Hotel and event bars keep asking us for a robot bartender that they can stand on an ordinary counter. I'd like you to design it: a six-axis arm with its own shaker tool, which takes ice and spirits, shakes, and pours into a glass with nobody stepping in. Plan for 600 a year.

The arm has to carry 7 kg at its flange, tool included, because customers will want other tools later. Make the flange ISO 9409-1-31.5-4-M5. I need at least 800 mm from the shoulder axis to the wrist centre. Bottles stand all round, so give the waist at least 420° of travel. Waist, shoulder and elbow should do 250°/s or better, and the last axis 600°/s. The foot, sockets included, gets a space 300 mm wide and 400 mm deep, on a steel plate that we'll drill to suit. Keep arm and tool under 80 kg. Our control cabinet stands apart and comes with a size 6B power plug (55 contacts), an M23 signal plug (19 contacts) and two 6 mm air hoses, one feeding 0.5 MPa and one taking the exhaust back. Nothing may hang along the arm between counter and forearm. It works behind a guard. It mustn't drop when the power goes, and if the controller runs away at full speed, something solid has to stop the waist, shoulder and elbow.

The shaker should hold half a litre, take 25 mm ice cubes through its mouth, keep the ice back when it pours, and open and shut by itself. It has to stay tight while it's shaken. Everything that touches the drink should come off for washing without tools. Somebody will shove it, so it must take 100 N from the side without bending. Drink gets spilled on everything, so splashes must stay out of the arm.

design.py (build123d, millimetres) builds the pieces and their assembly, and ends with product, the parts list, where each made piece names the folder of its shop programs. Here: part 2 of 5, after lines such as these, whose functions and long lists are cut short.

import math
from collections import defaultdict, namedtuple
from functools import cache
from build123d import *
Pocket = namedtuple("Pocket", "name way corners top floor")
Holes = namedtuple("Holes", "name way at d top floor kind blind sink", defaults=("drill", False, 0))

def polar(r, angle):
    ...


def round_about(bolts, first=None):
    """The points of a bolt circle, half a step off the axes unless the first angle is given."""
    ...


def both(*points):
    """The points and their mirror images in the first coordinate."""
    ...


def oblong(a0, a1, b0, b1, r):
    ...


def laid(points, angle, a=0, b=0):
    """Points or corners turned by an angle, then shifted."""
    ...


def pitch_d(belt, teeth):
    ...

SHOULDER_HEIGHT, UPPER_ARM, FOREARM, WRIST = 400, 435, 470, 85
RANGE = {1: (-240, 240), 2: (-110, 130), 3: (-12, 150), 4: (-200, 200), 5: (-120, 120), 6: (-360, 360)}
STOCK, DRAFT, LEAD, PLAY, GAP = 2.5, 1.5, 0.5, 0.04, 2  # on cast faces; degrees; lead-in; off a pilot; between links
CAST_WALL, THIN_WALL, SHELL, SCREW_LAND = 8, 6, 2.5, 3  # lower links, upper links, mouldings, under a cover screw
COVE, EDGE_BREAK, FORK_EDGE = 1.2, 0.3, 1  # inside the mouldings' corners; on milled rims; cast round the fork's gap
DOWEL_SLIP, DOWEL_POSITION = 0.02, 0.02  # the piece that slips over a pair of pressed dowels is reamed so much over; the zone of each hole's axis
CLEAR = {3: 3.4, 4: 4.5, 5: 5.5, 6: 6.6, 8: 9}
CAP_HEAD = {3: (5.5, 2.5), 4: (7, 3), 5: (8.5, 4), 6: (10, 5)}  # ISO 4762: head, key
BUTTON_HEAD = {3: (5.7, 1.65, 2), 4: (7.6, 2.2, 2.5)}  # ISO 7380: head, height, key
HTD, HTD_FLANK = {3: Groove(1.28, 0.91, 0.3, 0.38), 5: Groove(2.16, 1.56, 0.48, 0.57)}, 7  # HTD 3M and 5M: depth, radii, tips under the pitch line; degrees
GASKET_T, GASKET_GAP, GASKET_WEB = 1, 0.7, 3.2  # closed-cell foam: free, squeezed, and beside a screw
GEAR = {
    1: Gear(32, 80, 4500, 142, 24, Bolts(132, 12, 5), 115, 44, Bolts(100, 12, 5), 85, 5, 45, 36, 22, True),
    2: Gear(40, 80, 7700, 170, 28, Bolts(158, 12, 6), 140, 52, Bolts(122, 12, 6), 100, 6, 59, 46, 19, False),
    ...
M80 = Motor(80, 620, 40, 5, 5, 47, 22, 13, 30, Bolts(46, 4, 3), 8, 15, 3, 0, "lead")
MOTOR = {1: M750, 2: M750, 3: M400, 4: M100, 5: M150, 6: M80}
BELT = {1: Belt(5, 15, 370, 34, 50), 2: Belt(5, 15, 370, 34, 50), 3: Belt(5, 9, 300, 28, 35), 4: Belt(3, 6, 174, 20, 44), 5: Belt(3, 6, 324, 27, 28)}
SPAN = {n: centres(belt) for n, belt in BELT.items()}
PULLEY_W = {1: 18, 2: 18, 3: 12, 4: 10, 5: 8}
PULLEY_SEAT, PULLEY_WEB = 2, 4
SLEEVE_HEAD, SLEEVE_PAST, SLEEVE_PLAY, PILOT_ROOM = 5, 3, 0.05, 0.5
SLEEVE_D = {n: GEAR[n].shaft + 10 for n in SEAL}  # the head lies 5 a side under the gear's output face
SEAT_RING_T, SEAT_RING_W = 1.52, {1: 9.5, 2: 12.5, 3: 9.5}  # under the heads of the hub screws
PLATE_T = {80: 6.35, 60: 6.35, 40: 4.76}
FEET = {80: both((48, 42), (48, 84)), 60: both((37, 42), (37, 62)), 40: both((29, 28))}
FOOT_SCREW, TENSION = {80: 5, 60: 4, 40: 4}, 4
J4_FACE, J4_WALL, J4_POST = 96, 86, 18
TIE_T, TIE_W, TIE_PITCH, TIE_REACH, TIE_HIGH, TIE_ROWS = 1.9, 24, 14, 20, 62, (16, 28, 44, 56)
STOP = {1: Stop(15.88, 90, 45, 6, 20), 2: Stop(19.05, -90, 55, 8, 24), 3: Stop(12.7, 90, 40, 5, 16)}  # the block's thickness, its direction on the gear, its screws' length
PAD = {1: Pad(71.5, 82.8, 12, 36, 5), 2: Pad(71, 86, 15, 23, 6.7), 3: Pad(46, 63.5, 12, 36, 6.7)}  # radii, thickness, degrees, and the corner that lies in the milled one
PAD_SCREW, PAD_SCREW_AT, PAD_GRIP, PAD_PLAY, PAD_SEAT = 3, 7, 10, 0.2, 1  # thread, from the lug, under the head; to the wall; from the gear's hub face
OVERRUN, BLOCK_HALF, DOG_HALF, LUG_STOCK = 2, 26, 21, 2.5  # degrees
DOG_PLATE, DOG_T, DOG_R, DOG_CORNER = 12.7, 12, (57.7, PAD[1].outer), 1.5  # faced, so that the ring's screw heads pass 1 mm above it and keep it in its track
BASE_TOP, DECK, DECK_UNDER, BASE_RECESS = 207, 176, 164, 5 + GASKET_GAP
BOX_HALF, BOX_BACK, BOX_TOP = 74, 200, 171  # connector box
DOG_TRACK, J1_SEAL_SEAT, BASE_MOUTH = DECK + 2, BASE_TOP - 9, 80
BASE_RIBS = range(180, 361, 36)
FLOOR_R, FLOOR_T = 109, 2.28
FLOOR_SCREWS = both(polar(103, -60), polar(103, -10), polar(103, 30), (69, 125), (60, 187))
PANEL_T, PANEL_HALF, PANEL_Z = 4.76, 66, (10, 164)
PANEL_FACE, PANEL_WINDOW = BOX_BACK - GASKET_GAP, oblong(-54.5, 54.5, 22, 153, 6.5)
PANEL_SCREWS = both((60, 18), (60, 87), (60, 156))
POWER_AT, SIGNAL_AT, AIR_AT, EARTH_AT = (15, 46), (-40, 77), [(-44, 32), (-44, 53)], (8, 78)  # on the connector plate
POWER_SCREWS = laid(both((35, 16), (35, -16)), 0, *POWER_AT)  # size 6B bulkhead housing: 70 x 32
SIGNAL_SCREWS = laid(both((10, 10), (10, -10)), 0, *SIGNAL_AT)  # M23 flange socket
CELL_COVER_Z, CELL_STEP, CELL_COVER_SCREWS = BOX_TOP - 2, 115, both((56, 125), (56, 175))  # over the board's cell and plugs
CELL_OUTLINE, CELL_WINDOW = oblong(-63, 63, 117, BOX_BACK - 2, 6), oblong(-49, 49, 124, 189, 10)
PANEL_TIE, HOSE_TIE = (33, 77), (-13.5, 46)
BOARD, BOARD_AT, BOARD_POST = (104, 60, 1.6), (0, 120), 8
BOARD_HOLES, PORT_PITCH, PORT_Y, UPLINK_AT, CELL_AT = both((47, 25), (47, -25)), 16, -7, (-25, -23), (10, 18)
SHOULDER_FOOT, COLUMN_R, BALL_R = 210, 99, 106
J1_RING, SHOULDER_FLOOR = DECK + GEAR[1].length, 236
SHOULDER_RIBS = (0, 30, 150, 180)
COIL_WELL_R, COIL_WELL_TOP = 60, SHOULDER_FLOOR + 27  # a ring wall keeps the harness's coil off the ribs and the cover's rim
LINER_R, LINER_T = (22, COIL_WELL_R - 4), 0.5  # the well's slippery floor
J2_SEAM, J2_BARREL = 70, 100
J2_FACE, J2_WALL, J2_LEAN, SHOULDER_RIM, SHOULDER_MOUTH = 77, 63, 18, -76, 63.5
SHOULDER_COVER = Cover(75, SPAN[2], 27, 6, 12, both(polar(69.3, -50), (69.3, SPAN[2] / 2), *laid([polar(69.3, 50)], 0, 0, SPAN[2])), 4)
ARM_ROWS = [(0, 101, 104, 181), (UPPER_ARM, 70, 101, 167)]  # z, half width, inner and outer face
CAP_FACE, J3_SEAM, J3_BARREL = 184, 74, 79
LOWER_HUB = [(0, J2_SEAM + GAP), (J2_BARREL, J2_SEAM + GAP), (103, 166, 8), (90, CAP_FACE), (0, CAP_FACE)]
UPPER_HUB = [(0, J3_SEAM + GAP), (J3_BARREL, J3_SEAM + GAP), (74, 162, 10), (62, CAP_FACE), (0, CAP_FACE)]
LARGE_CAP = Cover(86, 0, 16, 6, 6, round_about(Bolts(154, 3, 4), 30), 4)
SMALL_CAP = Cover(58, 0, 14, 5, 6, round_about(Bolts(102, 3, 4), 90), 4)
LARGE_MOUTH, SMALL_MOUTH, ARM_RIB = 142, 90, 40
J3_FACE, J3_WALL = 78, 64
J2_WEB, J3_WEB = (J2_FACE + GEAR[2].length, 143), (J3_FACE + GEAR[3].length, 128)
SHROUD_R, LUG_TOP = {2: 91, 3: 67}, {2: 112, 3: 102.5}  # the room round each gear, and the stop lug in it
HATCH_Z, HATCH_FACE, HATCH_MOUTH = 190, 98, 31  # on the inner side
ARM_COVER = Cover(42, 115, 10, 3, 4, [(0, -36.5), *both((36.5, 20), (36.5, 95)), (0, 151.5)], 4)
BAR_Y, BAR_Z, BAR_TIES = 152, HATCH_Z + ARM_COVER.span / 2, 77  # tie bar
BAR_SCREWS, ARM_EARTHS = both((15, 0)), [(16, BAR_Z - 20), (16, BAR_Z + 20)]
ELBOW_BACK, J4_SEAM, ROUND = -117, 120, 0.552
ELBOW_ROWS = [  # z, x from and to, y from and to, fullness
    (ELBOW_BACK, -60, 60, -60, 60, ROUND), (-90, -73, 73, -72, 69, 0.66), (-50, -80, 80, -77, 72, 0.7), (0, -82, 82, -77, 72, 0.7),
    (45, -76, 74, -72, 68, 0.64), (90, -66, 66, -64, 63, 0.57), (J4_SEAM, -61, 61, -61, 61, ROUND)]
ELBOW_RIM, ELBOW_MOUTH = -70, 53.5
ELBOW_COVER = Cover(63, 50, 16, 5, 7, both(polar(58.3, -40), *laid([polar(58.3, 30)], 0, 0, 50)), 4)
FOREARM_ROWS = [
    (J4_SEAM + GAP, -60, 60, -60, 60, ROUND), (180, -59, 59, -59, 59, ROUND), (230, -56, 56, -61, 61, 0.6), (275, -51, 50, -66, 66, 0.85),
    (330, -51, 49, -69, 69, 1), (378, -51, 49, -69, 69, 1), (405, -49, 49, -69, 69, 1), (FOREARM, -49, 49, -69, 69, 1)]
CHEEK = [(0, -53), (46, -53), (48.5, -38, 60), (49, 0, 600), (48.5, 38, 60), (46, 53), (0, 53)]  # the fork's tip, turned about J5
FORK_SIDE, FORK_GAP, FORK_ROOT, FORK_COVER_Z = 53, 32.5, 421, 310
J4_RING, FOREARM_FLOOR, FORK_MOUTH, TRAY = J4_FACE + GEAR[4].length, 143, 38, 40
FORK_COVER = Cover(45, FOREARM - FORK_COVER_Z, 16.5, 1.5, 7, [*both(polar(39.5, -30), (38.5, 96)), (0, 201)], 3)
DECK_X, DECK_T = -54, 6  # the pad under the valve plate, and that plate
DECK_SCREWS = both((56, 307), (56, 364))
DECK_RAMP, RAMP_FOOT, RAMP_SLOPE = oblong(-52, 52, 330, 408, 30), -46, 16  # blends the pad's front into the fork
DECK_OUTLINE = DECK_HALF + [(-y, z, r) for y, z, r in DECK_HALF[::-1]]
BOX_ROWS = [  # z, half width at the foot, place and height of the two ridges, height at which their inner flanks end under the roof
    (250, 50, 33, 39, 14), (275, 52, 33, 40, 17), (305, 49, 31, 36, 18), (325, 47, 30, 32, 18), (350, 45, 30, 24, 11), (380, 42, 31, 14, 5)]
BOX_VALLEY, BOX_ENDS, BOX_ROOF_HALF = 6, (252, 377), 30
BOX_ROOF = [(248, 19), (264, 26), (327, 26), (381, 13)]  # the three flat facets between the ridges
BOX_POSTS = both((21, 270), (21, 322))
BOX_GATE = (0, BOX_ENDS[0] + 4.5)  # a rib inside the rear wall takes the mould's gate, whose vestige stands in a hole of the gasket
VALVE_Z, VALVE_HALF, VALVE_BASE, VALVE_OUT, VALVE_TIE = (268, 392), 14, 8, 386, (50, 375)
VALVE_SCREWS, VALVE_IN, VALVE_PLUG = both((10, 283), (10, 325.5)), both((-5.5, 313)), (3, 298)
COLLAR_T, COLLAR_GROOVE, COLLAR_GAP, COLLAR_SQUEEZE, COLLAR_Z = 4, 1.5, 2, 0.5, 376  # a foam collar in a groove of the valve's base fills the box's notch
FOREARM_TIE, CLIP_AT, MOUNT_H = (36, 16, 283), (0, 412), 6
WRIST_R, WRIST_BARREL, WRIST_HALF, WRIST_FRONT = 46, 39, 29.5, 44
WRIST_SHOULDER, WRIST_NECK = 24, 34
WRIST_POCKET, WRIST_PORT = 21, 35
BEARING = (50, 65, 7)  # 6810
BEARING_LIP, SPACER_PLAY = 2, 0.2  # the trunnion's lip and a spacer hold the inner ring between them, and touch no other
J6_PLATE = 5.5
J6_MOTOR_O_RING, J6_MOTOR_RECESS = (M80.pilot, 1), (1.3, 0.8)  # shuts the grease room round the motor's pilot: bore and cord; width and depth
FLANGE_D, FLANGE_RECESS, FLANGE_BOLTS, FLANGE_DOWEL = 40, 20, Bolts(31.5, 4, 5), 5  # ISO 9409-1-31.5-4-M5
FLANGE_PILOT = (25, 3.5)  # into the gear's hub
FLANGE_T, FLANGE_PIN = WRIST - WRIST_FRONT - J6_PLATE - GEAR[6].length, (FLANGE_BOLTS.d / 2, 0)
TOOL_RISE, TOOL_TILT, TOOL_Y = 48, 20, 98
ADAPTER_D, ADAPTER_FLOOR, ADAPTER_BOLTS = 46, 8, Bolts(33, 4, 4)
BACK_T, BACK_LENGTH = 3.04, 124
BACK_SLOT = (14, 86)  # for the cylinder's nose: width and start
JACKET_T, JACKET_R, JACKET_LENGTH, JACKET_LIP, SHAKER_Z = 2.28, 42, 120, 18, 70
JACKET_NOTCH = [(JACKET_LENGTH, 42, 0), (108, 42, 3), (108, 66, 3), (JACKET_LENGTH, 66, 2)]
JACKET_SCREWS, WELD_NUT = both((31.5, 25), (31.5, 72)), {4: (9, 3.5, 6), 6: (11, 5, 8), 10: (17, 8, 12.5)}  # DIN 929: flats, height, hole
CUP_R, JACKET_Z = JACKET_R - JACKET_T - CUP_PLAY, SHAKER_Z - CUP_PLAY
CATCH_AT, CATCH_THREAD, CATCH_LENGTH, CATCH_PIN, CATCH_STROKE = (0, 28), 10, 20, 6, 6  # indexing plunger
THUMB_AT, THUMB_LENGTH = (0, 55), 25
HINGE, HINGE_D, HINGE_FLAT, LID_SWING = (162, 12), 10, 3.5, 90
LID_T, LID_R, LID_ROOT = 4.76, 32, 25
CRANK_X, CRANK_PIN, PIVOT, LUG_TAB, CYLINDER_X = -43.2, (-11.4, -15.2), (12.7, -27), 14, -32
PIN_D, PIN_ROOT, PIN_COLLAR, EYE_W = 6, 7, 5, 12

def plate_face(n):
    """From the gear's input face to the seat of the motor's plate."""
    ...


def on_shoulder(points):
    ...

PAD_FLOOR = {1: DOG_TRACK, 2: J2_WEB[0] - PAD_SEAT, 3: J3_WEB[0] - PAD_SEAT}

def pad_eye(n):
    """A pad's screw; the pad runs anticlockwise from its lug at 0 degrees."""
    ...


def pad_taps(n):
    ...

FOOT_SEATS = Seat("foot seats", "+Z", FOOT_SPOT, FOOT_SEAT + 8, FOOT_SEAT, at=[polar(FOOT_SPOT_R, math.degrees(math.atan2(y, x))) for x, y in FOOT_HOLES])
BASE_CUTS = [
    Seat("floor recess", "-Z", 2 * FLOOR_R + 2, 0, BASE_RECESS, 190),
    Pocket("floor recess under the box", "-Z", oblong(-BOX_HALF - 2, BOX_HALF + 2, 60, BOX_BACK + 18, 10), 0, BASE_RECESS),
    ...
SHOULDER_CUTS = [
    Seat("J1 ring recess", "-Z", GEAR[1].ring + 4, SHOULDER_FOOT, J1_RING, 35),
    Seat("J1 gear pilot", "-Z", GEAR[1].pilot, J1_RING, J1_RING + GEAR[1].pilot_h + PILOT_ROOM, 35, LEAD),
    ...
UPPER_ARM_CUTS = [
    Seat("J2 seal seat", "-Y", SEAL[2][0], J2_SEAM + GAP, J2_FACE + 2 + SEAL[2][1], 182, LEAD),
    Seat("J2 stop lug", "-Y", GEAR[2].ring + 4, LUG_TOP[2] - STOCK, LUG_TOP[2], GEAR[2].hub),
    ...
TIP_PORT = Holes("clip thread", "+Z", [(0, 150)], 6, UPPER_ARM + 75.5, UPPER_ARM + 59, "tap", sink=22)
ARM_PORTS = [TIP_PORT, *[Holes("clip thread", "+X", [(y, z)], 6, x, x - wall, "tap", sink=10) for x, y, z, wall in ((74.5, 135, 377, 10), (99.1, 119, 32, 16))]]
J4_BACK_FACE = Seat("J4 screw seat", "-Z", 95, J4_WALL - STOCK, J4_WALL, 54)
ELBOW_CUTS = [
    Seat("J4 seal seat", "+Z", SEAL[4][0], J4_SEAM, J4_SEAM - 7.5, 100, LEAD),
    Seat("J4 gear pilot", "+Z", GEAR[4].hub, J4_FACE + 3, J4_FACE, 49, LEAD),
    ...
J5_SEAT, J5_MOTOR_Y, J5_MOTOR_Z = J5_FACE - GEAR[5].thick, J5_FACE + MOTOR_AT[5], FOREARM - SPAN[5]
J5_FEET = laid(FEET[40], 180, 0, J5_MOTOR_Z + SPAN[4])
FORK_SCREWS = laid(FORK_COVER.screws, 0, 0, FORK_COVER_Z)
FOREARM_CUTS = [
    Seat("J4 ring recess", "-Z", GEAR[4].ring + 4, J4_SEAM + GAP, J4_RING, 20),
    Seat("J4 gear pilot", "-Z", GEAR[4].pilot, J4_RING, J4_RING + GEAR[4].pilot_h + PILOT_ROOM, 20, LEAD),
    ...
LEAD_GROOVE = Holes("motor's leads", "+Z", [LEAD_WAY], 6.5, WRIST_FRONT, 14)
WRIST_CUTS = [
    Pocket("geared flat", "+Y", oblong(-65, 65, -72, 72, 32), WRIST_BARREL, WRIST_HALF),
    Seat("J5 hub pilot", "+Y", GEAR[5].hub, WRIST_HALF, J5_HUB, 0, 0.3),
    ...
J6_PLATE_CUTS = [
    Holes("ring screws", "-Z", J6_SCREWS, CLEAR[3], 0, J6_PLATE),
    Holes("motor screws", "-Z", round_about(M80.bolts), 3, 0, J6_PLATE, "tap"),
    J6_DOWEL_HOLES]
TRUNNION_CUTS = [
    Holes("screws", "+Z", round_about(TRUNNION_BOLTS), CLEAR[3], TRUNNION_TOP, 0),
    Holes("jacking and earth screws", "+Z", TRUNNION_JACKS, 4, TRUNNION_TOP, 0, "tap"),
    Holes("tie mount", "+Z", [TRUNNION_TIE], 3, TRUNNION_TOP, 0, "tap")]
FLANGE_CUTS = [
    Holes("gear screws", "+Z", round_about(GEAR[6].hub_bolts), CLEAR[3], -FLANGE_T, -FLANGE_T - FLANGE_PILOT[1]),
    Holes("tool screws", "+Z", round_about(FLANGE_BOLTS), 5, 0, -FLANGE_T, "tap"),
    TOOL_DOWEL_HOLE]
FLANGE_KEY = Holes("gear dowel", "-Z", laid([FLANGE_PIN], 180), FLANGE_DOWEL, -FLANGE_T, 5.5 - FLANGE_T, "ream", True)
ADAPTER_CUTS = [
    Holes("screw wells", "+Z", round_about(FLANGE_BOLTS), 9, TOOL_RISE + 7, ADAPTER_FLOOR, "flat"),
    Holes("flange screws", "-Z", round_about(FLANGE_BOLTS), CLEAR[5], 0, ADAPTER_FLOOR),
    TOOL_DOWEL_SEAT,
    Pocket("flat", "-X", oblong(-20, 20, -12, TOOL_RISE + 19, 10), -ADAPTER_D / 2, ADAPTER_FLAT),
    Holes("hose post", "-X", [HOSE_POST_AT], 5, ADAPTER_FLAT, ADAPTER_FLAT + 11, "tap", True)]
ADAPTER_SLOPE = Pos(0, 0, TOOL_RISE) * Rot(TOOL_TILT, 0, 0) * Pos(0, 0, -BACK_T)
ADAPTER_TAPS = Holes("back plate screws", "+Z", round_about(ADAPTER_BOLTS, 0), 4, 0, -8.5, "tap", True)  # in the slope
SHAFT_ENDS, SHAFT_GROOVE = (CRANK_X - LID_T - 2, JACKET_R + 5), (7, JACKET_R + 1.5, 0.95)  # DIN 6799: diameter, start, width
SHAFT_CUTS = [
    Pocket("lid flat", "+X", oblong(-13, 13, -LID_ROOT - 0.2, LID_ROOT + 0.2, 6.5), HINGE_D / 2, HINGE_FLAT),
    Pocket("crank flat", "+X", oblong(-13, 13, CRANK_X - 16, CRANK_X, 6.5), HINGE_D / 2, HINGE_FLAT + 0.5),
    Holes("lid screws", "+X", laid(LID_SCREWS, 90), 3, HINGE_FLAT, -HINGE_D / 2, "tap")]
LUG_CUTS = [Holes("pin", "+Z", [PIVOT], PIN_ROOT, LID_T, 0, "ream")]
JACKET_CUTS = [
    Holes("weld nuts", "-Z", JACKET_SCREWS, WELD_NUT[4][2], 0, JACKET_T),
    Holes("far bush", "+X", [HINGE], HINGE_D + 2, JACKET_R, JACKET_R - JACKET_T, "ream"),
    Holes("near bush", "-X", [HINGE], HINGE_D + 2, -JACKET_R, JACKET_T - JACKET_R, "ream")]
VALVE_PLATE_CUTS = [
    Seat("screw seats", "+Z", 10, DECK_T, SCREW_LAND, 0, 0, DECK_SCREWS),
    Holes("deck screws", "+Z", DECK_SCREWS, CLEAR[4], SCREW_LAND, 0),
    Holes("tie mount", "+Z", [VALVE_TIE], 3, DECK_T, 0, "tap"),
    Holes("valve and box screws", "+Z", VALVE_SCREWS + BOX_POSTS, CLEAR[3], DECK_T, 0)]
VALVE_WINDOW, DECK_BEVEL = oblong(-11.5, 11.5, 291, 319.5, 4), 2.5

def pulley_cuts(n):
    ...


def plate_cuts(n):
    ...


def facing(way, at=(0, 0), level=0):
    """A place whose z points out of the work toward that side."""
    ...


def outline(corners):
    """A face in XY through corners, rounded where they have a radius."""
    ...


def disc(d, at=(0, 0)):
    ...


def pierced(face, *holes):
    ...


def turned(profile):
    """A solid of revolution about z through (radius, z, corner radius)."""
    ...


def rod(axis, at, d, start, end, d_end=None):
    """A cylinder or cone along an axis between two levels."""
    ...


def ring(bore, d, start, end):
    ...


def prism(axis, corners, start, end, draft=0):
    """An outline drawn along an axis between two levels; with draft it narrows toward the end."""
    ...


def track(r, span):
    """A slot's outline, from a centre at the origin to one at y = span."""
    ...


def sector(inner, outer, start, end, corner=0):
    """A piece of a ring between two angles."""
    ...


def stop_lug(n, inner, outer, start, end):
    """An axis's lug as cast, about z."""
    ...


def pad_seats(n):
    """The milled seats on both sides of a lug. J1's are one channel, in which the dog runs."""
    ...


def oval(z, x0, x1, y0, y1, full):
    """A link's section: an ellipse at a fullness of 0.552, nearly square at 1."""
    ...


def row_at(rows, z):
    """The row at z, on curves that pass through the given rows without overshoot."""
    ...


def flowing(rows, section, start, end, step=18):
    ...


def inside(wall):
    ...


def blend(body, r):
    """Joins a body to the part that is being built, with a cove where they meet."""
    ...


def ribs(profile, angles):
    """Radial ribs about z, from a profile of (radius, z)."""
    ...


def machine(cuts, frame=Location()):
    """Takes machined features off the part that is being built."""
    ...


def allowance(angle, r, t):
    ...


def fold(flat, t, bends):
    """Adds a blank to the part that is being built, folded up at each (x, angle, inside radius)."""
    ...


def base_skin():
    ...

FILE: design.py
@cache
def base_room():
    roof = DECK_UNDER - STOCK
    with BuildPart() as room:
        add(prism("Z", oblong(-64, 64, 20, BOX_BACK - CAST_WALL, 6), 0, roof))
        fillet(room.edges().group_by(Axis.Z)[-1], 4)
        add(turned([(0, 0), (98, 0), (93, roof, 6), (41.5, roof), (41.5, DOG_TRACK + 2), (BASE_MOUTH - 1, DOG_TRACK + 2, 2), (BASE_MOUTH, BASE_TOP), (0, BASE_TOP)]))
        add(stop_lug(1, 73, 86, DECK, DOG_TRACK + PAD[1].thick), mode=Mode.SUBTRACT)
        add([rod("Z", p, 15, DECK - plate_face(1) - STOCK, roof, 16.5) for p in FEET[80]], mode=Mode.SUBTRACT)
        add([prism("Z", oblong(x - 9, x + 9, 181, 205, 4), 0, roof) for x in (-64.5, 64.5)], mode=Mode.SUBTRACT)  # corner posts for the screws
        add(ribs([(100, 50), (100, DECK), (76, DECK), (76, roof - 40)], BASE_RIBS), mode=Mode.SUBTRACT)  # they end above the hoses' loop
    return room.part


def make_base():
    with BuildPart() as base:
        add(base_skin())
        add(base_room(), mode=Mode.SUBTRACT)
        machine([*BASE_CUTS, FOOT_SEATS, pad_taps(1)])
        extrude(Pos(0, 0, DOG_TRACK) * pad_seats(1)[0], J1_SEAL_SEAT - DOG_TRACK, dir=(0, 0, 1), mode=Mode.SUBTRACT)
    return base.part


def column(wall, foot, corner):
    """The shoulder's column and ball, less a wall."""
    r = BALL_R - wall
    return turned([(0, foot), (COLUMN_R - wall, foot, corner), (r + 3.8, SHOULDER_HEIGHT + r, r - 0.5), (0, SHOULDER_HEIGHT + r)])


J2_AXIS = facing("+Y", (0, SHOULDER_HEIGHT))


@cache
def shoulder_skin():
    with BuildPart() as skin:
        add(column(0, SHOULDER_FOOT, 0))
        blend(rod("Y", (0, SHOULDER_HEIGHT), 2 * J2_BARREL + 4, 0, 2 * J2_SEAM, 2 * J2_BARREL - 4), 10)
        add(J2_AXIS * turned([(0, J2_SEAM), (J2_BARREL + 4, J2_SEAM, 3), (J2_BARREL + 7, 145), (0, 145)]), mode=Mode.SUBTRACT)  # notch for the upper arm's hub
        add(rod("Y", (0, SHOULDER_HEIGHT), GEAR[2].ring + 6, J2_SEAM, J2_FACE, GEAR[2].ring + 4))
        add(prism("Y", on_shoulder(track(SHOULDER_COVER.r + 2, SPAN[2])), 0, SHOULDER_RIM, DRAFT))
        add(prism("Y", on_shoulder(track(SHOULDER_COVER.r + 1, SPAN[2])), SHOULDER_RIM, -120, -10), mode=Mode.SUBTRACT)
    return skin.part


@cache
def shoulder_room():
    with BuildPart() as room:
        add(column(CAST_WALL, SHOULDER_FLOOR, 6))
        add(J2_AXIS * turned([(0, 0), (J2_BARREL - 6, 0), (J2_BARREL - CAST_WALL, J2_WALL, 4), (0, J2_WALL)]))
        add(J2_AXIS * turned([(0, J2_WALL), (J2_BARREL + 12, J2_WALL, 6), (J2_BARREL + 14, 120), (0, 120)]), mode=Mode.SUBTRACT)
        add(prism("Y", on_shoulder(track(SHOULDER_COVER.r + CAST_WALL, SPAN[2])), SHOULDER_RIM + 13, -120, -8), mode=Mode.SUBTRACT)
        add(prism("Y", on_shoulder(track(SHOULDER_MOUTH, SPAN[2])), 0, SHOULDER_RIM))
        add([rod("Y", p, 16, J2_FACE - plate_face(2) - STOCK, 100, 21) for p in on_shoulder(FEET[80])], mode=Mode.SUBTRACT)
        floor, well = SHOULDER_FLOOR, COIL_WELL_R + CAST_WALL / 2
        side = [(8, floor - 1), (8, floor), (CAST_WALL / 2, floor, 3), (CAST_WALL / 2 - 1, COIL_WELL_TOP, 2.5)]
        add(turned(laid(side + [(-p[0], *p[1:]) for p in side[::-1]], 0, well)), mode=Mode.SUBTRACT)
        add(ribs([(well, floor - 1), (COLUMN_R, floor - 1), (COLUMN_R, 330), (78, floor + 18, 10), (well, floor + 18)], SHOULDER_RIBS), mode=Mode.SUBTRACT)
    return room.part


def make_shoulder():
    with BuildPart() as shoulder:
        add(shoulder_skin())
        add(shoulder_room(), mode=Mode.SUBTRACT)
        machine(SHOULDER_CUTS)
    return shoulder.part


def arm_beam(wall):
    """The upper arm between its hubs: crowned faces and bevelled edges."""
    sections = []
    for z, half, y0, y1 in ARM_ROWS:
        w, y0, y1 = half - wall, y0 + wall, y1 - wall
        side = [(w - 8, y0 + 2.5, 6), (w, y0 + 9, 6), (w, y1 - 16 + wall / 2, 8), (w - 12 + wall / 2, y1 - 3, 8)]
        sections.append(Pos(0, 0, z) * outline([(0, y0, 200), *side, (0, y1, 200), *[(-x, y, r) for x, y, r in side[::-1]]]).outer_wire())
    return Solid.make_loft(sections, True)


ARM_HUB = {2: facing("+Y"), 3: facing("+Y", (0, UPPER_ARM))}


def hatch(r):
    return laid(track(r, ARM_COVER.span), 0, 0, HATCH_Z)


@cache
def upper_arm_skin():
    with BuildPart() as skin:
        add(arm_beam(0))
        blend(facing("+Y") * Rot(0, 0, 90) * turned(LOWER_HUB), 10)
        blend(facing("+Y", (0, UPPER_ARM)) * Rot(0, 0, -90) * turned(UPPER_HUB), 5)
        blend(prism("Y", hatch(ARM_COVER.r), HATCH_FACE, HATCH_FACE + 10), 3)
    return skin.part


@cache
def upper_arm_room():
    hubs = ((2, 0, J2_SEAM, J2_WEB, SHROUD_R[2], 94.5, LARGE_MOUTH), (3, UPPER_ARM, J3_SEAM, J3_WEB, SHROUD_R[3], 66, SMALL_MOUTH))
    with BuildPart() as room:
        add(arm_beam(CAST_WALL))
        add([prism("Z", oblong(x - 3.5, x + 3.5, BAR_Y - 6, CAP_FACE, 3), 0, UPPER_ARM) for x in (-ARM_RIB, ARM_RIB)], mode=Mode.SUBTRACT)
        add(prism("Y", hatch(ARM_COVER.r + 1), HATCH_FACE, HATCH_FACE + 15), mode=Mode.SUBTRACT)
        add(prism("Y", hatch(HATCH_MOUTH), HATCH_FACE, HATCH_FACE + 20))
        for n, z, seam, web, shroud, hollow, mouth in hubs:
            under, over, bore = web[0] - 3, web[1] + STOCK, (GEAR[n].bore - 1) / 2
            with Locations(facing("+Y", (0, z)) * Rot(0, 0, 90 if n == 2 else -90)):
                add(turned([(0, seam), (shroud + CAST_WALL, seam), (shroud + CAST_WALL, over, 5), (0, over)]), mode=Mode.SUBTRACT)
                add(turned([(0, seam + GAP), (shroud, seam + GAP), (shroud, under, 3), (bore, under), (bore, over), (hollow, over, 4),
                            (hollow, 160, 6), (hollow - 7, CAP_FACE - 13, 6), (mouth / 2, CAP_FACE - 13), (mouth / 2, CAP_FACE), (0, CAP_FACE)]))
            with Locations(ARM_HUB[n]):
                add(stop_lug(n, GEAR[n].hub / 2 + STOCK, shroud + 4, LUG_TOP[n] - STOCK, under + 2), mode=Mode.SUBTRACT)
        add([rod("Y", p, 14, BAR_Y - STOCK, 175, 17) for p in [*laid(BAR_SCREWS, 0, 0, BAR_Z), *ARM_EARTHS]], mode=Mode.SUBTRACT)
        add(rod("Z", TIP_PORT.at[0], 18, TIP_PORT.floor, TIP_PORT.top, 28), mode=Mode.SUBTRACT)
    return room.part


def make_upper_arm():
    with BuildPart() as arm:
        add(upper_arm_skin())
        add(upper_arm_room(), mode=Mode.SUBTRACT)
        machine(UPPER_ARM_CUTS + ARM_PORTS)
        for n, hub in ARM_HUB.items():
            for seat in pad_seats(n):
                extrude(hub * Pos(0, 0, PAD_FLOOR[n]) * seat, PAD_FLOOR[n] - LUG_TOP[n] + STOCK, dir=(0, -1, 0), mode=Mode.SUBTRACT)
            machine([pad_taps(n)])
    return arm.part


def elbow_track(r):
    return laid(track(r, ELBOW_COVER.span), 180)


@cache
def elbow_skin():
    with BuildPart() as skin:
        add(flowing(ELBOW_ROWS, oval, ELBOW_BACK, J4_SEAM))
        blend(facing("+Y") * turned([(0, 0), (J3_BARREL, 0), (J3_BARREL - 1.5, J3_SEAM), (58, J3_SEAM), (57.5, J3_FACE), (0, J3_FACE)]), 5)
        blend(prism("Y", elbow_track(ELBOW_COVER.r + 1.3), -20, -90, DRAFT), 3)
        split(bisect_by=Plane(facing("+Y", level=ELBOW_RIM)))
    return skin.part


@cache
def elbow_room():
    with BuildPart() as room:
        add(flowing(ELBOW_ROWS, inside(THIN_WALL), ELBOW_BACK + 13, J4_WALL - STOCK))
        add(rod("Y", (0, 0), 2 * (J3_BARREL - CAST_WALL), 0, J3_WALL))
        split(bisect_by=Plane(facing("-Y", level=J3_WALL)))
        split(bisect_by=Plane(facing("+Y", level=ELBOW_RIM + 13)))
        add(prism("Y", elbow_track(ELBOW_MOUTH), -20, ELBOW_RIM))
        add(rod("Z", (0, 0), SMALL_MOUTH, ELBOW_BACK, -90))
        add(turned([(0, 70), (24.5, 70), (24.5, J4_FACE + 3), (50, J4_FACE + 3, 3), (50, J4_SEAM), (0, J4_SEAM)]))
        add([rod("Y", p, 13, J3_FACE - plate_face(3) - STOCK, 70, 16) for p in laid(FEET[60], 180)], mode=Mode.SUBTRACT)
    return room.part


def make_elbow():
    with BuildPart() as elbow:
        add(elbow_skin())
        add(elbow_room(), mode=Mode.SUBTRACT)
        machine([*ELBOW_CUTS, J4_BACK_FACE])
    return elbow.part


def fork_track(r, past=0):
    return laid(track(r, FORK_COVER.span + past), 0, 0, FORK_COVER_Z)


def rims_the_gap(edge):
    p = edge @ 0.5
    return p.Z > FORK_ROOT - 20 and abs(p.Y) < FORK_GAP + 2 and math.hypot(p.X, max(p.Z - FOREARM, 0)) > CHEEK[1][0]


@cache
def forearm_skin():
    with BuildPart() as skin:
        add(flowing(FOREARM_ROWS, oval, J4_SEAM + GAP, FOREARM))
        add(prism("X", DECK_OUTLINE, DECK_X, -36, -DRAFT))
        add(prism("X", DECK_RAMP, RAMP_FOOT, DECK_X + 0.5, 90 - RAMP_SLOPE))
        add([prism("Y", fork_track(FORK_COVER.r + 1.5, 60), side * FORK_SIDE, side * 80) for side in (1, -1)], mode=Mode.SUBTRACT)
        add(Solid.revolve(Pos(0, 0, FOREARM) * outline(CHEEK), 180, Axis((0, 0, FOREARM), (0, -1, 0))))
        for side in (1, -1):  # the gap, and the throat that the wrist's nose swings into
            add(prism("X", oblong(-FORK_GAP, FORK_GAP, FORK_ROOT, 560, 16), 0, side * 60, -1.1), mode=Mode.SUBTRACT)
            add(Pos(0, 0, FOREARM) * Rot(0, side * (RANGE[5][1] + 1), 0) * rod("Z", (0, 0), 2 * FORK_GAP - 0.6, 0, 110), mode=Mode.SUBTRACT)
        fillet(skin.edges().filter_by(GeomType.CIRCLE, reverse=True).filter_by(rims_the_gap), FORK_EDGE)
    return skin.part


FOREARM_WINDOW = oblong(-37, 37, 256, 330, 10)  # the wiring pocket's mouth


@cache
def forearm_room():
    with BuildPart() as room:
        add(flowing(FOREARM_ROWS, inside(THIN_WALL), FOREARM_FLOOR, FORK_ROOT - 20))
        for side in (1, -1):
            add(prism("Y", fork_track(FORK_COVER.r + 8), side * (FORK_SIDE - 9), side * 80), mode=Mode.SUBTRACT)
            add(prism("Y", fork_track(FORK_MOUTH), side * (TRAY + 1.5), side * FORK_SIDE))
            add([rod("Y", p, 11, side * (FORK_SIDE - 13), side * 60) for p in FORK_SCREWS[:-1]], mode=Mode.SUBTRACT)
        add(rod("Y", (0, FOREARM), GEAR[5].pilot - 2 * STOCK, -FORK_SIDE, FORK_SIDE))
        add(prism("X", FOREARM_WINDOW, -30, DECK_X))
        add([prism("Y", oblong(x * 1.25 - 14, x * 1.25 + 14, z - 9, z + 9, 4), J5_MOTOR_Y - 14, J5_MOTOR_Y + STOCK) for x, z in J5_FEET], mode=Mode.SUBTRACT)
        add(prism("X", oblong(5, 23, FOREARM_TIE[2] - 13, FOREARM_TIE[2] + 13, 5), FOREARM_TIE[0] - STOCK, 60), mode=Mode.SUBTRACT)
    return room.part


def make_forearm():
    with BuildPart() as forearm:
        add(forearm_skin())
        add(forearm_room(), mode=Mode.SUBTRACT)
        machine(FOREARM_CUTS)
    return forearm.part


def wrist_profile():
    """From the nose back; a ball of WRIST_R closes the barrel."""
    rise = math.sqrt(WRIST_R ** 2 - WRIST_BARREL ** 2)
    return [(GEAR[6].ring / 2, WRIST_FRONT), (GEAR[6].ring / 2, WRIST_NECK), (WRIST_BARREL, WRIST_SHOULDER), (WRIST_BARREL, -rise, WRIST_R), (0, -WRIST_R)], []


def make_wrist_housing():
    *barrel, pole = [p[:2] for p in wrist_profile()[0]]
    with BuildPart() as wrist:
        with BuildSketch(Plane.XZ):
            with BuildLine():
                Polyline(pole, (0, WRIST_FRONT), *barrel)
                RadiusArc(barrel[-1], pole, WRIST_R)
            make_face()
        revolve(axis=Axis.Z)
        machine([*WRIST_CUTS, LEAD_GROOVE])
    return wrist.part


# ---------------------------------------------------------------- moulded covers: the rim on z = 0


def outward(cover, x, y):
    """The direction from a screw to the cover's rim."""
    return math.degrees(math.atan2(y - min(max(y, 0), cover.span), x))


def cove(corners):
    """Rounds a moulding's inside corners, but not its rim."""
    fillet([edge for edge in corners if edge.center().Z > 0.01], COVE)


def cover_body(cover, wall=0):
    """A cover's outside with its screw notches; with a wall, the room under it."""
    r, high = cover.r - wall, cover.high - wall
    half = [(r, 0), (r - 0.1 * (high - cover.crown), high - cover.crown, cover.edge - wall), (0.4 * r, high, 150)]
    notch = BUTTON_HEAD[cover.screw][0] / 2 + 1 + 0.8 * wall
    with BuildPart() as body:
        if cover.span:
            profile = Plane.XZ * outline([(0, 0), *half, (0, high)])
            add(Solid.revolve(profile, 180, Axis((0, 0, 0), (0, 0, -1))))
            add(Solid.extrude(Plane.XZ * outline(half + [(-p[0], *p[1:]) for p in half[::-1]]), (0, cover.span, 0)))
            add(Pos(0, cover.span, 0) * Solid.revolve(profile, 180, Axis.Z))
        else:
            add(turned([(0, 0), *half, (0, high)]))
        for x, y in cover.screws:
            add(prism("Z", laid(track(notch, 15), outward(cover, x, y) - 90, x, y), -1 if wall else SCREW_LAND, cover.high + 1, -3), mode=Mode.SUBTRACT)
            if wall and cover in (SHOULDER_COVER, FORK_COVER):  # their notches are deep
                cove(edges(Select.NEW))
    return body.part


def cover_holes(cover):
    return [rod("Z", p, CLEAR[cover.screw], 0, SCREW_LAND) for p in cover.screws]


def moulded_cover(cover):
    with BuildPart() as shell:
        add(cover_body(cover))
        add(cover_body(cover, SHELL), mode=Mode.SUBTRACT)
        add(cover_holes(cover), mode=Mode.SUBTRACT)
    return shell.part


def make_large_cap():
    return moulded_cover(LARGE_CAP)


def make_small_cap():
    return moulded_cover(SMALL_CAP)


def make_shoulder_cover():
    return moulded_cover(SHOULDER_COVER)


def make_arm_cover():
    return moulded_cover(ARM_COVER)


def make_elbow_cover():
    return moulded_cover(ELBOW_COVER)


def make_fork_cover():
    return moulded_cover(FORK_COVER)


def cover_gasket_blank(cover, width):
    """A band under a cover's rim, which passes inside each screw."""
    r = CLEAR[cover.screw] / 2
    with BuildSketch() as blank:
        add(pierced(outline(track(cover.r, cover.span)), outline(track(cover.r - width, cover.span))))
        with Locations(*cover.screws):
            Circle(r + GASKET_WEB)
        add([outline(laid(track(r, 15), outward(cover, x, y) - 90, x, y)) for x, y in cover.screws], mode=Mode.SUBTRACT)
    return blank.face()


def plate_gasket_blank(corners, window, screws):
    return pierced(outline(corners), outline(window), *[disc(CLEAR[4], p) for p in screws])


def make_large_cap_gasket():
    return plate(cover_gasket_blank(LARGE_CAP, 10), GASKET_T)


def make_small_cap_gasket():
    return plate(cover_gasket_blank(SMALL_CAP, 8), GASKET_T)

def make_shoulder_gasket():
    return plate(cover_gasket_blank(SHOULDER_COVER, 7), GASKET_T)


def make_arm_gasket():
    return plate(cover_gasket_blank(ARM_COVER, 7), GASKET_T)


def make_elbow_gasket():
    return plate(cover_gasket_blank(ELBOW_COVER, 7), GASKET_T)


def make_fork_gasket():  # it also shuts the hole for J5's zero pin
    return plate(cover_gasket_blank(FORK_COVER, 7.5), GASKET_T)


def make_cell_gasket():
    return plate(plate_gasket_blank(CELL_OUTLINE, CELL_WINDOW, CELL_COVER_SCREWS), GASKET_T)


def make_connector_gasket():
    return plate(plate_gasket_blank(oblong(-PANEL_HALF, PANEL_HALF, *PANEL_Z, 6), PANEL_WINDOW, PANEL_SCREWS), GASKET_T)


def make_valve_gasket():
    return plate(plate_gasket_blank(DECK_OUTLINE, FOREARM_WINDOW, DECK_SCREWS), GASKET_T)


@cache
def box_body(wall=0):
    """The valve box, y along the forearm: two ridges with a faceted roof between them; with a wall, the room under it."""
    def section(y, foot, ridge, high, valley):
        foot, high, valley, flat = foot - wall, high - wall, valley - 0.7 * wall, BOX_VALLEY + 0.7 * wall
        edges = [Edge.make_line((-foot, y, 0), (foot, y, 0)), Edge.make_line((flat, y, valley), (-flat, y, valley))]
        for s in (1, -1):
            edges.append(Edge.make_bezier((s * foot, y, 0), (s * (foot - 5), y, 0.6 * high), (s * (ridge + 9 - wall), y, high), (s * ridge, y, high)))
            edges.append(Edge.make_bezier((s * ridge, y, high), (s * (ridge - 10 + wall), y, high), (s * (flat + 8), y, (high + valley) / 2), (s * flat, y, valley)))
        return Wire(edges)

    back, front = BOX_ENDS[0] + wall, BOX_ENDS[1] - wall
    with BuildPart() as body:
        add(flowing(BOX_ROWS, section, BOX_ROWS[0][0], BOX_ROWS[-1][0], 13))
        add(prism("X", [(BOX_ROOF[0][0], 0), (BOX_ROOF[-1][0], 0), *laid(BOX_ROOF, 0, 0, -wall)[::-1]], -BOX_ROOF_HALF, BOX_ROOF_HALF))
        if not wall:
            cove(edges(Select.NEW).filter_by(GeomType.BSPLINE))
        add(prism("X", [(back, -1), (front, -1), (front - 12, 45), (back + 12, 45), (back + 3, 30, 20 - wall)], -60, 60), mode=Mode.INTERSECT)
        if wall:
            cove(edges(Select.NEW))
            add([rod("Z", p, 5.6, -1, 45, 7.2) for p in BOX_POSTS], mode=Mode.SUBTRACT)
            add(prism("Z", laid(track(SHELL / 2, SHELL), 180, *BOX_GATE), -1, 30, -1), mode=Mode.SUBTRACT)
    return body.part


def box_holes():
    """Pilots in the posts, and the notch for the valve's outlets."""
    half = VALVE_HALF + COLLAR_GAP
    notch = prism("Z", oblong(-half, half, BOX_ENDS[1] - 8, BOX_ENDS[1] + 4, 1), 0, VALVE_BASE + COLLAR_GAP, 2)
    return [notch, *[rod("Z", p, 2.4, 0, 8, 2.2) for p in BOX_POSTS]]


def make_valve_box():
    with BuildPart() as box:
        add(box_body())
        add(box_body(SHELL), mode=Mode.SUBTRACT)
        add(box_holes(), mode=Mode.SUBTRACT)
    return box.part


def make_deck_gasket():  # one sheet under the box's rim, its posts and the valve's base
    side = [(row_at(BOX_ROWS, z)[1] + 0.5, z) for z in (BOX_ENDS[0] - 0.5, *[row[0] for row in BOX_ROWS[1:-1]], BOX_ENDS[1] + 1)]
    holes = [disc(CLEAR[3], p) for p in (*VALVE_SCREWS, *BOX_POSTS, BOX_GATE)]
    return plate(pierced(outline(side + [(-x, z) for x, z in side[::-1]]), outline(VALVE_WINDOW), *holes), GASKET_T)


def make_outlet_gasket():  # drawn free
    inner, outer = ([(VALVE_HALF + by, 0), (VALVE_HALF + by, VALVE_BASE + by), (-VALVE_HALF - by, VALVE_BASE + by), (-VALVE_HALF - by, 0)]
                    for by in (-COLLAR_GROOVE - COLLAR_SQUEEZE, COLLAR_GAP + COLLAR_SQUEEZE))
    return plate(outline(outer + inner[::-1]), COLLAR_T)


# ---------------------------------------------------------------- turned pieces: outside and bore as (radius, z), from the front face back


def lathe_body(outer, bore=()):
    return turned([*outer, *(bore[::-1] or [(0, outer[-1][1]), (0, outer[0][1])])])


def tip_r(belt, teeth):
    return pitch_d(belt, teeth) / 2 - HTD[belt.pitch].under


def tooth_corners(belt, teeth):
    """The outline of an HTD pulley: round roots, flanks that open outward, and rounded tips."""
    groove, r, (c, s) = HTD[belt.pitch], tip_r(belt, teeth), polar(1, HTD_FLANK)
    apex = r - groove.depth + groove.root - groove.root / s
    flank = math.sqrt(r ** 2 - (apex * s) ** 2) - apex * c
    one = [(apex + flank * c, -flank * s, groove.tip), (apex, 0, groove.root), (apex + flank * c, flank * s, groove.tip)]
    return [corner for k in range(teeth) for corner in laid(one, 360 * k / teeth)]


def toothed(belt, teeth):
    return outline(tooth_corners(belt, teeth))


def pulley_bore(n):
    gear, w = GEAR[n], PULLEY_W[n]
    seat, bore, web = gear.shaft / 2, (gear.bore or 7) / 2 - 0.5, PULLEY_SEAT + PULLEY_WEB
    return [(seat + 1, w), (seat + 1, web), (bore, web), (bore, PULLEY_SEAT), (seat, PULLEY_SEAT), (seat, 0.3), (seat + 0.3, 0)]


def gear_pulley(n):
    with BuildPart() as pulley:
        extrude(toothed(BELT[n], BELT[n].large), PULLEY_W[n], dir=(0, 0, 1))
        add(lathe_body(pulley_bore(n)), mode=Mode.SUBTRACT)
        machine(pulley_cuts(n))
    return pulley.part


def make_j1_gear_pulley():
    return gear_pulley(1)


def make_j2_gear_pulley():
    return gear_pulley(2)


def make_j3_gear_pulley():
    return gear_pulley(3)


def make_j4_gear_pulley():
    return gear_pulley(4)


def make_j5_gear_pulley():
    return gear_pulley(5)


def sleeve_back(n):
    """Where a sleeve's head ends, behind the gear's output face."""
    return -GEAR[n].length - (GEAR[n].pilot_h + PILOT_ROOM) * GEAR[n].hub_first - SLEEVE_HEAD


def sleeve_profile(n):
    """The tube that keeps the harness off the fast hollow shaft. Its head is pressed into the link, and the gear's output face, bolted over it, traps it."""
    r, head, wall = GEAR[n].bore / 2 - 1, SLEEVE_D[n] / 2 + 0.04, 1.25 if n == 4 else 2
    bore, end = r - wall, GEAR[n].nose - PULLEY_SEAT + PULLEY_W[n] + SLEEVE_PAST - sleeve_back(n)
    top = SLEEVE_HEAD + PILOT_ROOM * GEAR[n].hub_first - SLEEVE_PLAY
    return ([(r, end), (r, top), (head, top), (head, 1), (head - 0.4, 0)],
            [(bore + 0.8, end), (bore, end - 2), (bore, 5), (bore + 1, 2), (bore + 3.5, 0)])


def cable_sleeve(n):
    with BuildPart() as sleeve:
        add(lathe_body(*sleeve_profile(n)))
    return sleeve.part


def make_j1_cable_sleeve():
    return cable_sleeve(1)


def make_j2_cable_sleeve():
    return cable_sleeve(2)


def make_j3_cable_sleeve():
    return cable_sleeve(3)


def make_j4_cable_sleeve():
    return cable_sleeve(4)


def trunnion_profile():
    seat, pilot, lip = BEARING[0] / 2 + 0.002, (WRIST_PORT - PLAY) / 2, TRAY - WRIST_HALF
    return ([(seat + BEARING_LIP - LEAD, lip + 2), (seat + BEARING_LIP, lip + 1.5), (seat + BEARING_LIP, lip), (seat, lip), (seat, 1), (seat - 0.5, 0), (pilot, 0), (pilot, -2.5), (pilot - 0.5, -3)],
            [(15, lip + 2), (12, lip - 2), (12, -2), (13, -3)])


def make_wrist_trunnion():
    with BuildPart() as trunnion:
        add(lathe_body(*trunnion_profile()))
        machine(TRUNNION_CUTS)
    return trunnion.part


def spacer_profile():
    r, bore, width = BEARING[0] / 2 + BEARING_LIP, (BEARING[0] + SPACER_PLAY) / 2, TRAY - WRIST_HALF - BEARING[2] - SPACER_PLAY
    return ([(r - 0.3, width), (r, width - 0.3), (r, 0.3), (r - 0.3, 0)],
            [(bore + 0.3, width), (bore, width - 0.3), (bore, 0.3), (bore + 0.3, 0)])


def make_wrist_bearing_spacer():
    with BuildPart() as spacer:
        add(lathe_body(*spacer_profile()))
    return spacer.part


def j6_plate_profile():
    r, pilot, motor, top = GEAR[6].ring / 2, (GEAR[6].pilot - PLAY) / 2, M80.pilot / 2, J6_PLATE + GEAR[6].pilot_h
    recess, depth = motor + J6_MOTOR_RECESS[0], J6_MOTOR_RECESS[1]
    return ([(pilot - 0.3, top), (pilot, top - 0.3), (pilot, J6_PLATE), (r - 0.3, J6_PLATE), (r, J6_PLATE - 0.3), (r, 0.3), (r - 0.3, 0)],
            [(motor + 0.3, top), (motor, top - 0.3), (motor, depth + 0.2), (motor + 0.2, depth), (recess, depth), (recess, 0)])


def make_j6_motor_flange():
    with BuildPart() as flange:
        add(lathe_body(*j6_plate_profile()))
        machine(J6_PLATE_CUTS)
    return flange.part


def flange_profile():
    r, recess, pilot, back = FLANGE_D / 2 - 0.01, FLANGE_RECESS / 2, (FLANGE_PILOT[0] - PLAY) / 2, -FLANGE_T - FLANGE_PILOT[1]
    return ([(r - LEAD, 0), (r, -LEAD), (r, 0.3 - FLANGE_T), (r - 0.3, -FLANGE_T), (pilot, -FLANGE_T), (pilot, back + 0.3), (pilot - 0.3, back)],
            [(recess + LEAD, 0), (recess, -LEAD), (recess, -FLANGE_T), (3, -FLANGE_T), (3, back)])


def make_tool_flange():
    with BuildPart() as flange:
        add(lathe_body(*flange_profile()))
        machine([*FLANGE_CUTS, FLANGE_KEY])
    return flange.part


def adapter_profile():
    r, pilot = ADAPTER_D / 2, (FLANGE_RECESS - PLAY) / 2
    return [(r, TOOL_RISE + 7), (r, LEAD), (r - LEAD, 0), (pilot, 0), (pilot, LEAD - 4), (pilot - LEAD, -4)], []


ADAPTER_FACE = Pocket("slope", "+Z", oblong(-62, 62, -36, 36, 32), 20, 0)


def make_tool_adapter():
    with BuildPart() as adapter:
        add(lathe_body(*adapter_profile()))
        machine(ADAPTER_CUTS)
        machine([ADAPTER_FACE, ADAPTER_TAPS], ADAPTER_SLOPE)
    return adapter.part


def shaft_profile():
    r = HINGE_D / 2 - 0.02
    return [(r - LEAD, SHAFT_ENDS[1]), (r, SHAFT_ENDS[1] - LEAD), (r, SHAFT_ENDS[0] + 0.3), (r - 0.3, SHAFT_ENDS[0])], []


def clip_groove(d, start, width):
    return ring(d, 2 * d, start, start + width)


def make_lid_shaft():
    with BuildPart() as shaft:
        add(lathe_body(*shaft_profile()))
        add(clip_groove(*SHAFT_GROOVE), mode=Mode.SUBTRACT)
        machine(SHAFT_CUTS)
    return shaft.part


CLIP_GROOVE = (4, PIN_COLLAR + EYE_W + 0.4, 0.75)  # DIN 6799: diameter, start, width


def pin_profile():
    r, root, end = PIN_D / 2, PIN_ROOT / 2, PIN_COLLAR + EYE_W + 3
    return [(r - 0.3, end), (r - 0.02, end - 0.3), (r - 0.02, PIN_COLLAR), (root + 1, PIN_COLLAR), (root + 1, 0), (root, 0), (root, 0.3 - LID_T), (root - 0.3, -LID_T)], []


def make_pivot_pin():
    with BuildPart() as pin:
        add(lathe_body(*pin_profile()))
        add(clip_groove(*CLIP_GROOVE), mode=Mode.SUBTRACT)
    return pin.part


# ---------------------------------------------------------------- plates and sheet: each has its blank


def plate(blank, t, cuts=()):
    with BuildPart() as piece:
        extrude(blank, t, dir=(0, 0, 1))
        machine(cuts)
    return piece.part


def motor_plate_blank(n):
    motor, c = MOTOR[n], SPAN[n]
    half, far = motor.side / 2 + 0.5, c + motor.side / 2 + 0.5
    rim = {80: [(-14, 24, 4), (14, 24, 4), (22, 32, 4), (57.5, 32, 6), (57.5, 94, 8), (half, 104, 6), (half, far, 8),
                 (-half, far, 8), (-half, 104, 6), (-57.5, 94, 8), (-57.5, 32, 6), (-22, 32, 4)],
           60: [(-47, 18, 10), (-37, -25, 5), (-20, -25, 4), (-20, 34.6, 16), (47, 34.6, 5), (47, 70, 6), (half, 82, 6), (half, far, 8),
                 (-half, far, 8), (-half, 82, 6), (-47, 70, 6)],
           40: [(-37, 16, 5), (37, 16, 5), (37, 39, 5), (half, 44, 4), (half, far, 5), (-half, far, 5), (-half, 44, 4), (-37, 39, 5)]}[motor.side]
    slots = [outline(laid(track(CLEAR[FOOT_SCREW[motor.side]] / 2, TENSION), 0, x, y - TENSION / 2)) for x, y in FEET[motor.side]]
    return pierced(outline(rim), disc(motor.pilot + 0.4, (0, c)), *slots)


def make_large_motor_plate():
    return plate(motor_plate_blank(1), PLATE_T[80], plate_cuts(1))


def make_middle_motor_plate():
    return plate(motor_plate_blank(3), PLATE_T[60], plate_cuts(3))


def make_small_motor_plate():
    return plate(motor_plate_blank(4), PLATE_T[40], plate_cuts(4))


def seat_ring_blank(n):
    bolts = GEAR[n].hub_bolts
    return pierced(disc(bolts.d + SEAT_RING_W[n]), *[disc(CLEAR[bolts.screw], p) for p in round_about(bolts)], disc(bolts.d - SEAT_RING_W[n]))


def make_j1_seat_ring():
    return plate(seat_ring_blank(1), SEAT_RING_T)


def make_j2_seat_ring():
    return plate(seat_ring_blank(2), SEAT_RING_T)


def make_j3_seat_ring():
    return plate(seat_ring_blank(3), SEAT_RING_T)


def block_angles(n):
    return [STOP[n].way + side * 180 / GEAR[n].ring_bolts.count for side in (1, -1)]


def block_screws(n):
    bolts = GEAR[n].ring_bolts
    return Holes("ring screws", "+Z", [polar(bolts.d / 2, a) for a in block_angles(n)], CLEAR[bolts.screw], STOP[n].thick, bolts.screw + 0.5)


def block_notches(n):
    """The screws' heads lie sunk in the block."""
    holes, r = block_screws(n), CAP_HEAD[GEAR[n].ring_bolts.screw][0] / 2 + 0.5
    return [Pocket("screw notch", "-Z", laid(track(r, 10), a - 90, *p), 0, holes.floor) for a, p in zip(block_angles(n), holes.at)]


def block_dowels(n):
    stop, r = STOP[n], (GEAR[n].hub + GEAR[n].ring + 1) / 4
    return Holes("dowels", "+Z", [polar(r, stop.way + side * 5) for side in (1, -1)], stop.dowel + DOWEL_SLIP, stop.thick, stop.thick - stop.dowel_length / 2 - 0.5, "ream", True)


def block_blank(n):
    return sector(GEAR[n].hub / 2 + 1, GEAR[n].ring / 2 - 0.5, STOP[n].way - BLOCK_HALF, STOP[n].way + BLOCK_HALF, 1)


def stop_block(n):
    return plate(block_blank(n), STOP[n].thick, [*block_notches(n), block_screws(n), block_dowels(n)])


def make_j1_stop_block():
    return stop_block(1)


def make_j2_stop_block():
    return stop_block(2)


def make_j3_stop_block():
    return stop_block(3)


def pad_well(n):
    """The well for the screw's head is in both faces, so that one pad fits either side of its lug."""
    return rod("Z", pad_eye(n), BUTTON_HEAD[PAD_SCREW][0] + 0.5, 0, PAD[n].thick - PAD_GRIP, BUTTON_HEAD[PAD_SCREW][0] + 0.2)


def pad_body(n):
    pad = PAD[n]
    with BuildPart() as body:
        with BuildSketch():
            add(sector(pad.inner, pad.outer, 0, pad.arc))
            heel, *others = vertices().sort_by_distance((pad.outer, 0))
            fillet(others, 1)
            fillet(vertices().sort_by_distance(heel)[0], pad.corner)
        extrude(amount=pad.thick)
        add(mirror(pad_well(n), Plane.XY.offset(pad.thick / 2), Mode.PRIVATE), mode=Mode.SUBTRACT)
    return body.part


def pad_holes(n):
    return [pad_well(n), rod("Z", pad_eye(n), CLEAR[PAD_SCREW], 0, PAD_GRIP)]


def buffer_pad(n):
    with BuildPart() as pad:
        add(pad_body(n))
        add(pad_holes(n), mode=Mode.SUBTRACT)
    return pad.part


def make_j1_buffer_pad():
    return buffer_pad(1)


def make_j2_buffer_pad():
    return buffer_pad(2)


def make_j3_buffer_pad():
    return buffer_pad(3)


def dog_blank():
    return sector(*DOG_R, -DOG_HALF, DOG_HALF, DOG_CORNER)


def make_j1_stop_dog():  # slides, greased, between the gear's hub and the base's wall, under the ring's screw heads
    return plate(dog_blank(), DOG_T)


def floor_blank():
    with BuildSketch() as blank:
        Circle(FLOOR_R)
        add(outline(oblong(-BOX_HALF, BOX_HALF, 0, BOX_BACK - 1, 6)))
        with Locations(*FLOOR_SCREWS):
            Circle(CLEAR[4] / 2, mode=Mode.SUBTRACT)
    return blank.face()


def make_bottom_cover():
    return plate(floor_blank(), FLOOR_T)


def make_bottom_gasket():  # a band on the base's rim, which passes inside every screw
    side, back = BOX_HALF - 10.5, BOX_BACK - CAST_WALL - 0.5
    with BuildSketch() as blank:
        add(floor_blank())
        Circle(FLOOR_R - 11.5, mode=Mode.SUBTRACT)
        half = [(side, 0), (side, back - 20, 5), (side - 18, back, 5)]
        add(outline(half + [(-p[0], *p[1:]) for p in half[::-1]]), mode=Mode.SUBTRACT)
    return plate(blank.face(), GASKET_T)


def cell_cover_blank():
    return pierced(outline(CELL_OUTLINE), *[disc(CLEAR[4], p) for p in CELL_COVER_SCREWS])


def make_cell_cover():
    return plate(cell_cover_blank(), FLOOR_T)


def on_panel(points):
    """From the base's (x, z) to the connector plate, which is seen from behind."""
    return [(-p[0], *p[1:]) for p in points]


PANEL_TIE_SCREWS = [p for foot in (PANEL_TIE, HOSE_TIE) for p in laid(both((TIE_PITCH / 2, 0)), 90, *foot)]
PANEL_CUTS = [Holes("power socket, earth and tie brackets", "+Z", on_panel([*POWER_SCREWS, EARTH_AT, *PANEL_TIE_SCREWS]), 4, PANEL_T, 0, "tap"),
              Holes("signal socket and board", "+Z", on_panel(SIGNAL_SCREWS + laid(BOARD_HOLES, 0, *BOARD_AT)), 3, PANEL_T, 0, "tap")]


def panel_blank():
    signal, *air = on_panel([SIGNAL_AT, *AIR_AT])
    return pierced(outline(oblong(-PANEL_HALF, PANEL_HALF, *PANEL_Z, 6)), outline(on_panel(laid(oblong(-24, 24, -17.5, 17.5, 2), 0, *POWER_AT))),
                   disc(20.4, signal), *[disc(14.4, p) for p in air], *[disc(CLEAR[4], p) for p in PANEL_SCREWS])


def make_connector_plate():
    return plate(panel_blank(), PANEL_T, PANEL_CUTS)


TIE_BEND = (TIE_REACH - 2 * TIE_T + allowance(90, TIE_T, TIE_T) / 2, 90, TIE_T)


def tie_bracket_blank():
    foot = TIE_BEND[0] + allowance(90, TIE_T, TIE_T) / 2 - 2 * TIE_T  # where height 0 of the leg lies in the blank
    eyes = [disc(5, (foot + row, y)) for row in TIE_ROWS for y in (-6, 6)]
    return pierced(outline(oblong(-5.5, foot + TIE_HIGH, -TIE_W / 2, TIE_W / 2, 3)), *eyes, *[disc(CLEAR[4], (0, s * TIE_PITCH / 2)) for s in (1, -1)])


def make_tie_bracket():
    with BuildPart() as bracket:
        fold(tie_bracket_blank(), TIE_T, [TIE_BEND])
    return bracket.part


def make_coil_liner():  # self-adhesive
    return plate(pierced(disc(2 * LINER_R[1]), disc(2 * LINER_R[0])), LINER_T)


def tie_bar_blank():
    side = [(11, -BAR_TIES - 8, 3), (11, -7, 2), (21, -7, 3), (21, 7, 3), (11, 7, 2), (11, BAR_TIES + 8, 3)]
    return pierced(outline(side + laid(side, 180)), *[disc(5, p) for p in both((6, BAR_TIES), (6, -BAR_TIES))], *[disc(CLEAR[4], p) for p in BAR_SCREWS])


def make_tie_bar():
    return plate(tie_bar_blank(), TIE_T)


def make_valve_plate():
    with BuildPart() as deck:
        extrude(outline(DECK_OUTLINE), DECK_T, dir=(0, 0, 1))
        chamfer(deck.edges().group_by(Axis.Z)[-1], DECK_BEVEL)
        machine([*VALVE_PLATE_CUTS, Pocket("window", "+Z", VALVE_WINDOW, DECK_T, 0)])
    return deck.part


LUG_X = CYLINDER_X + EYE_W / 2 + PIN_COLLAR + 0.2
ADAPTER_SCREWS = laid(ADAPTER_TAPS.at, 0, 0, TOOL_Y)


def back_plate_blank():
    slot = outline(oblong(LUG_X - 0.1, LUG_X + LID_T + 0.1, LUG_TAB - 4.1, LUG_TAB + 4.1, 0))
    (width, start), (*rim, last) = BACK_SLOT, oblong(-JACKET_R, JACKET_R, 0, BACK_LENGTH, 2)
    nose = laid([(width / 2, BACK_LENGTH, 1), (width / 2, start, 3), (-width / 2, start, 3), (-width / 2, BACK_LENGTH, 1)], 0, CYLINDER_X)
    return pierced(outline([*rim, *nose, last]), slot, disc(WELD_NUT[6][2], THUMB_AT), disc(WELD_NUT[CATCH_THREAD][2], CATCH_AT),
                   *[disc(CLEAR[4], p) for p in JACKET_SCREWS + ADAPTER_SCREWS])


def make_back_plate():
    return plate(back_plate_blank(), BACK_T)


def lug_blank():
    tab = [(-8, -BACK_T), (-4, -BACK_T), (-4, -0.3), (4, -0.3), (4, -BACK_T), (8, -BACK_T)]
    return outline(laid(tab, 0, LUG_TAB, 0) + laid([(8, -8, 7), (-8, -8, 7)], 0, *PIVOT))


def make_cylinder_lug():
    return plate(lug_blank(), LID_T, LUG_CUTS)


JACKET_CORNER = allowance(90, JACKET_T + 0.1, JACKET_T)
JACKET_ROLL = allowance(180, JACKET_R - JACKET_T, JACKET_T)
JACKET_HEEL = 2 * JACKET_T + 0.1  # the outside radius of the lips' bends
JACKET_MIDDLE = JACKET_R + JACKET_CORNER + JACKET_Z - 2 * JACKET_HEEL + JACKET_ROLL / 2
JACKET_LIP_BEND = JACKET_R - JACKET_HEEL + JACKET_CORNER / 2
JACKET_BENDS = [(JACKET_LIP_BEND, 90, JACKET_T + 0.1), (JACKET_MIDDLE, 180, JACKET_R - JACKET_T), (2 * JACKET_MIDDLE - JACKET_LIP_BEND, 90, JACKET_T + 0.1)]
JACKET_EAR = [(JACKET_LENGTH, 6.5, 0), *laid([(11, -12, 9), (11, 9, 8)], 0, *HINGE), (HINGE[0] - 13, 35, 10), JACKET_NOTCH[0]]


def jacket_blank(ear=JACKET_EAR):
    level = JACKET_R + JACKET_CORNER - 2 * JACKET_HEEL  # where z = 0 of the first side lies in the blank
    side = [(JACKET_R - JACKET_LIP, 0, 2), (JACKET_R - JACKET_LIP, JACKET_LENGTH, 2), *[(level + z, y, r) for y, z, r in ear[:-1] + JACKET_NOTCH]]
    return outline(side + [(2 * JACKET_MIDDLE - a, b, r) for a, b, r in side[::-1]])


def make_shaker_jacket():
    with BuildPart() as jacket:
        fold(jacket_blank([]), JACKET_T, JACKET_BENDS)
        add([prism("X", JACKET_EAR, side * (JACKET_R - JACKET_T), side * JACKET_R) for side in (1, -1)])
        machine(JACKET_CUTS)
    return jacket.part


LID_ARM = SHAKER_Z - HINGE[1]
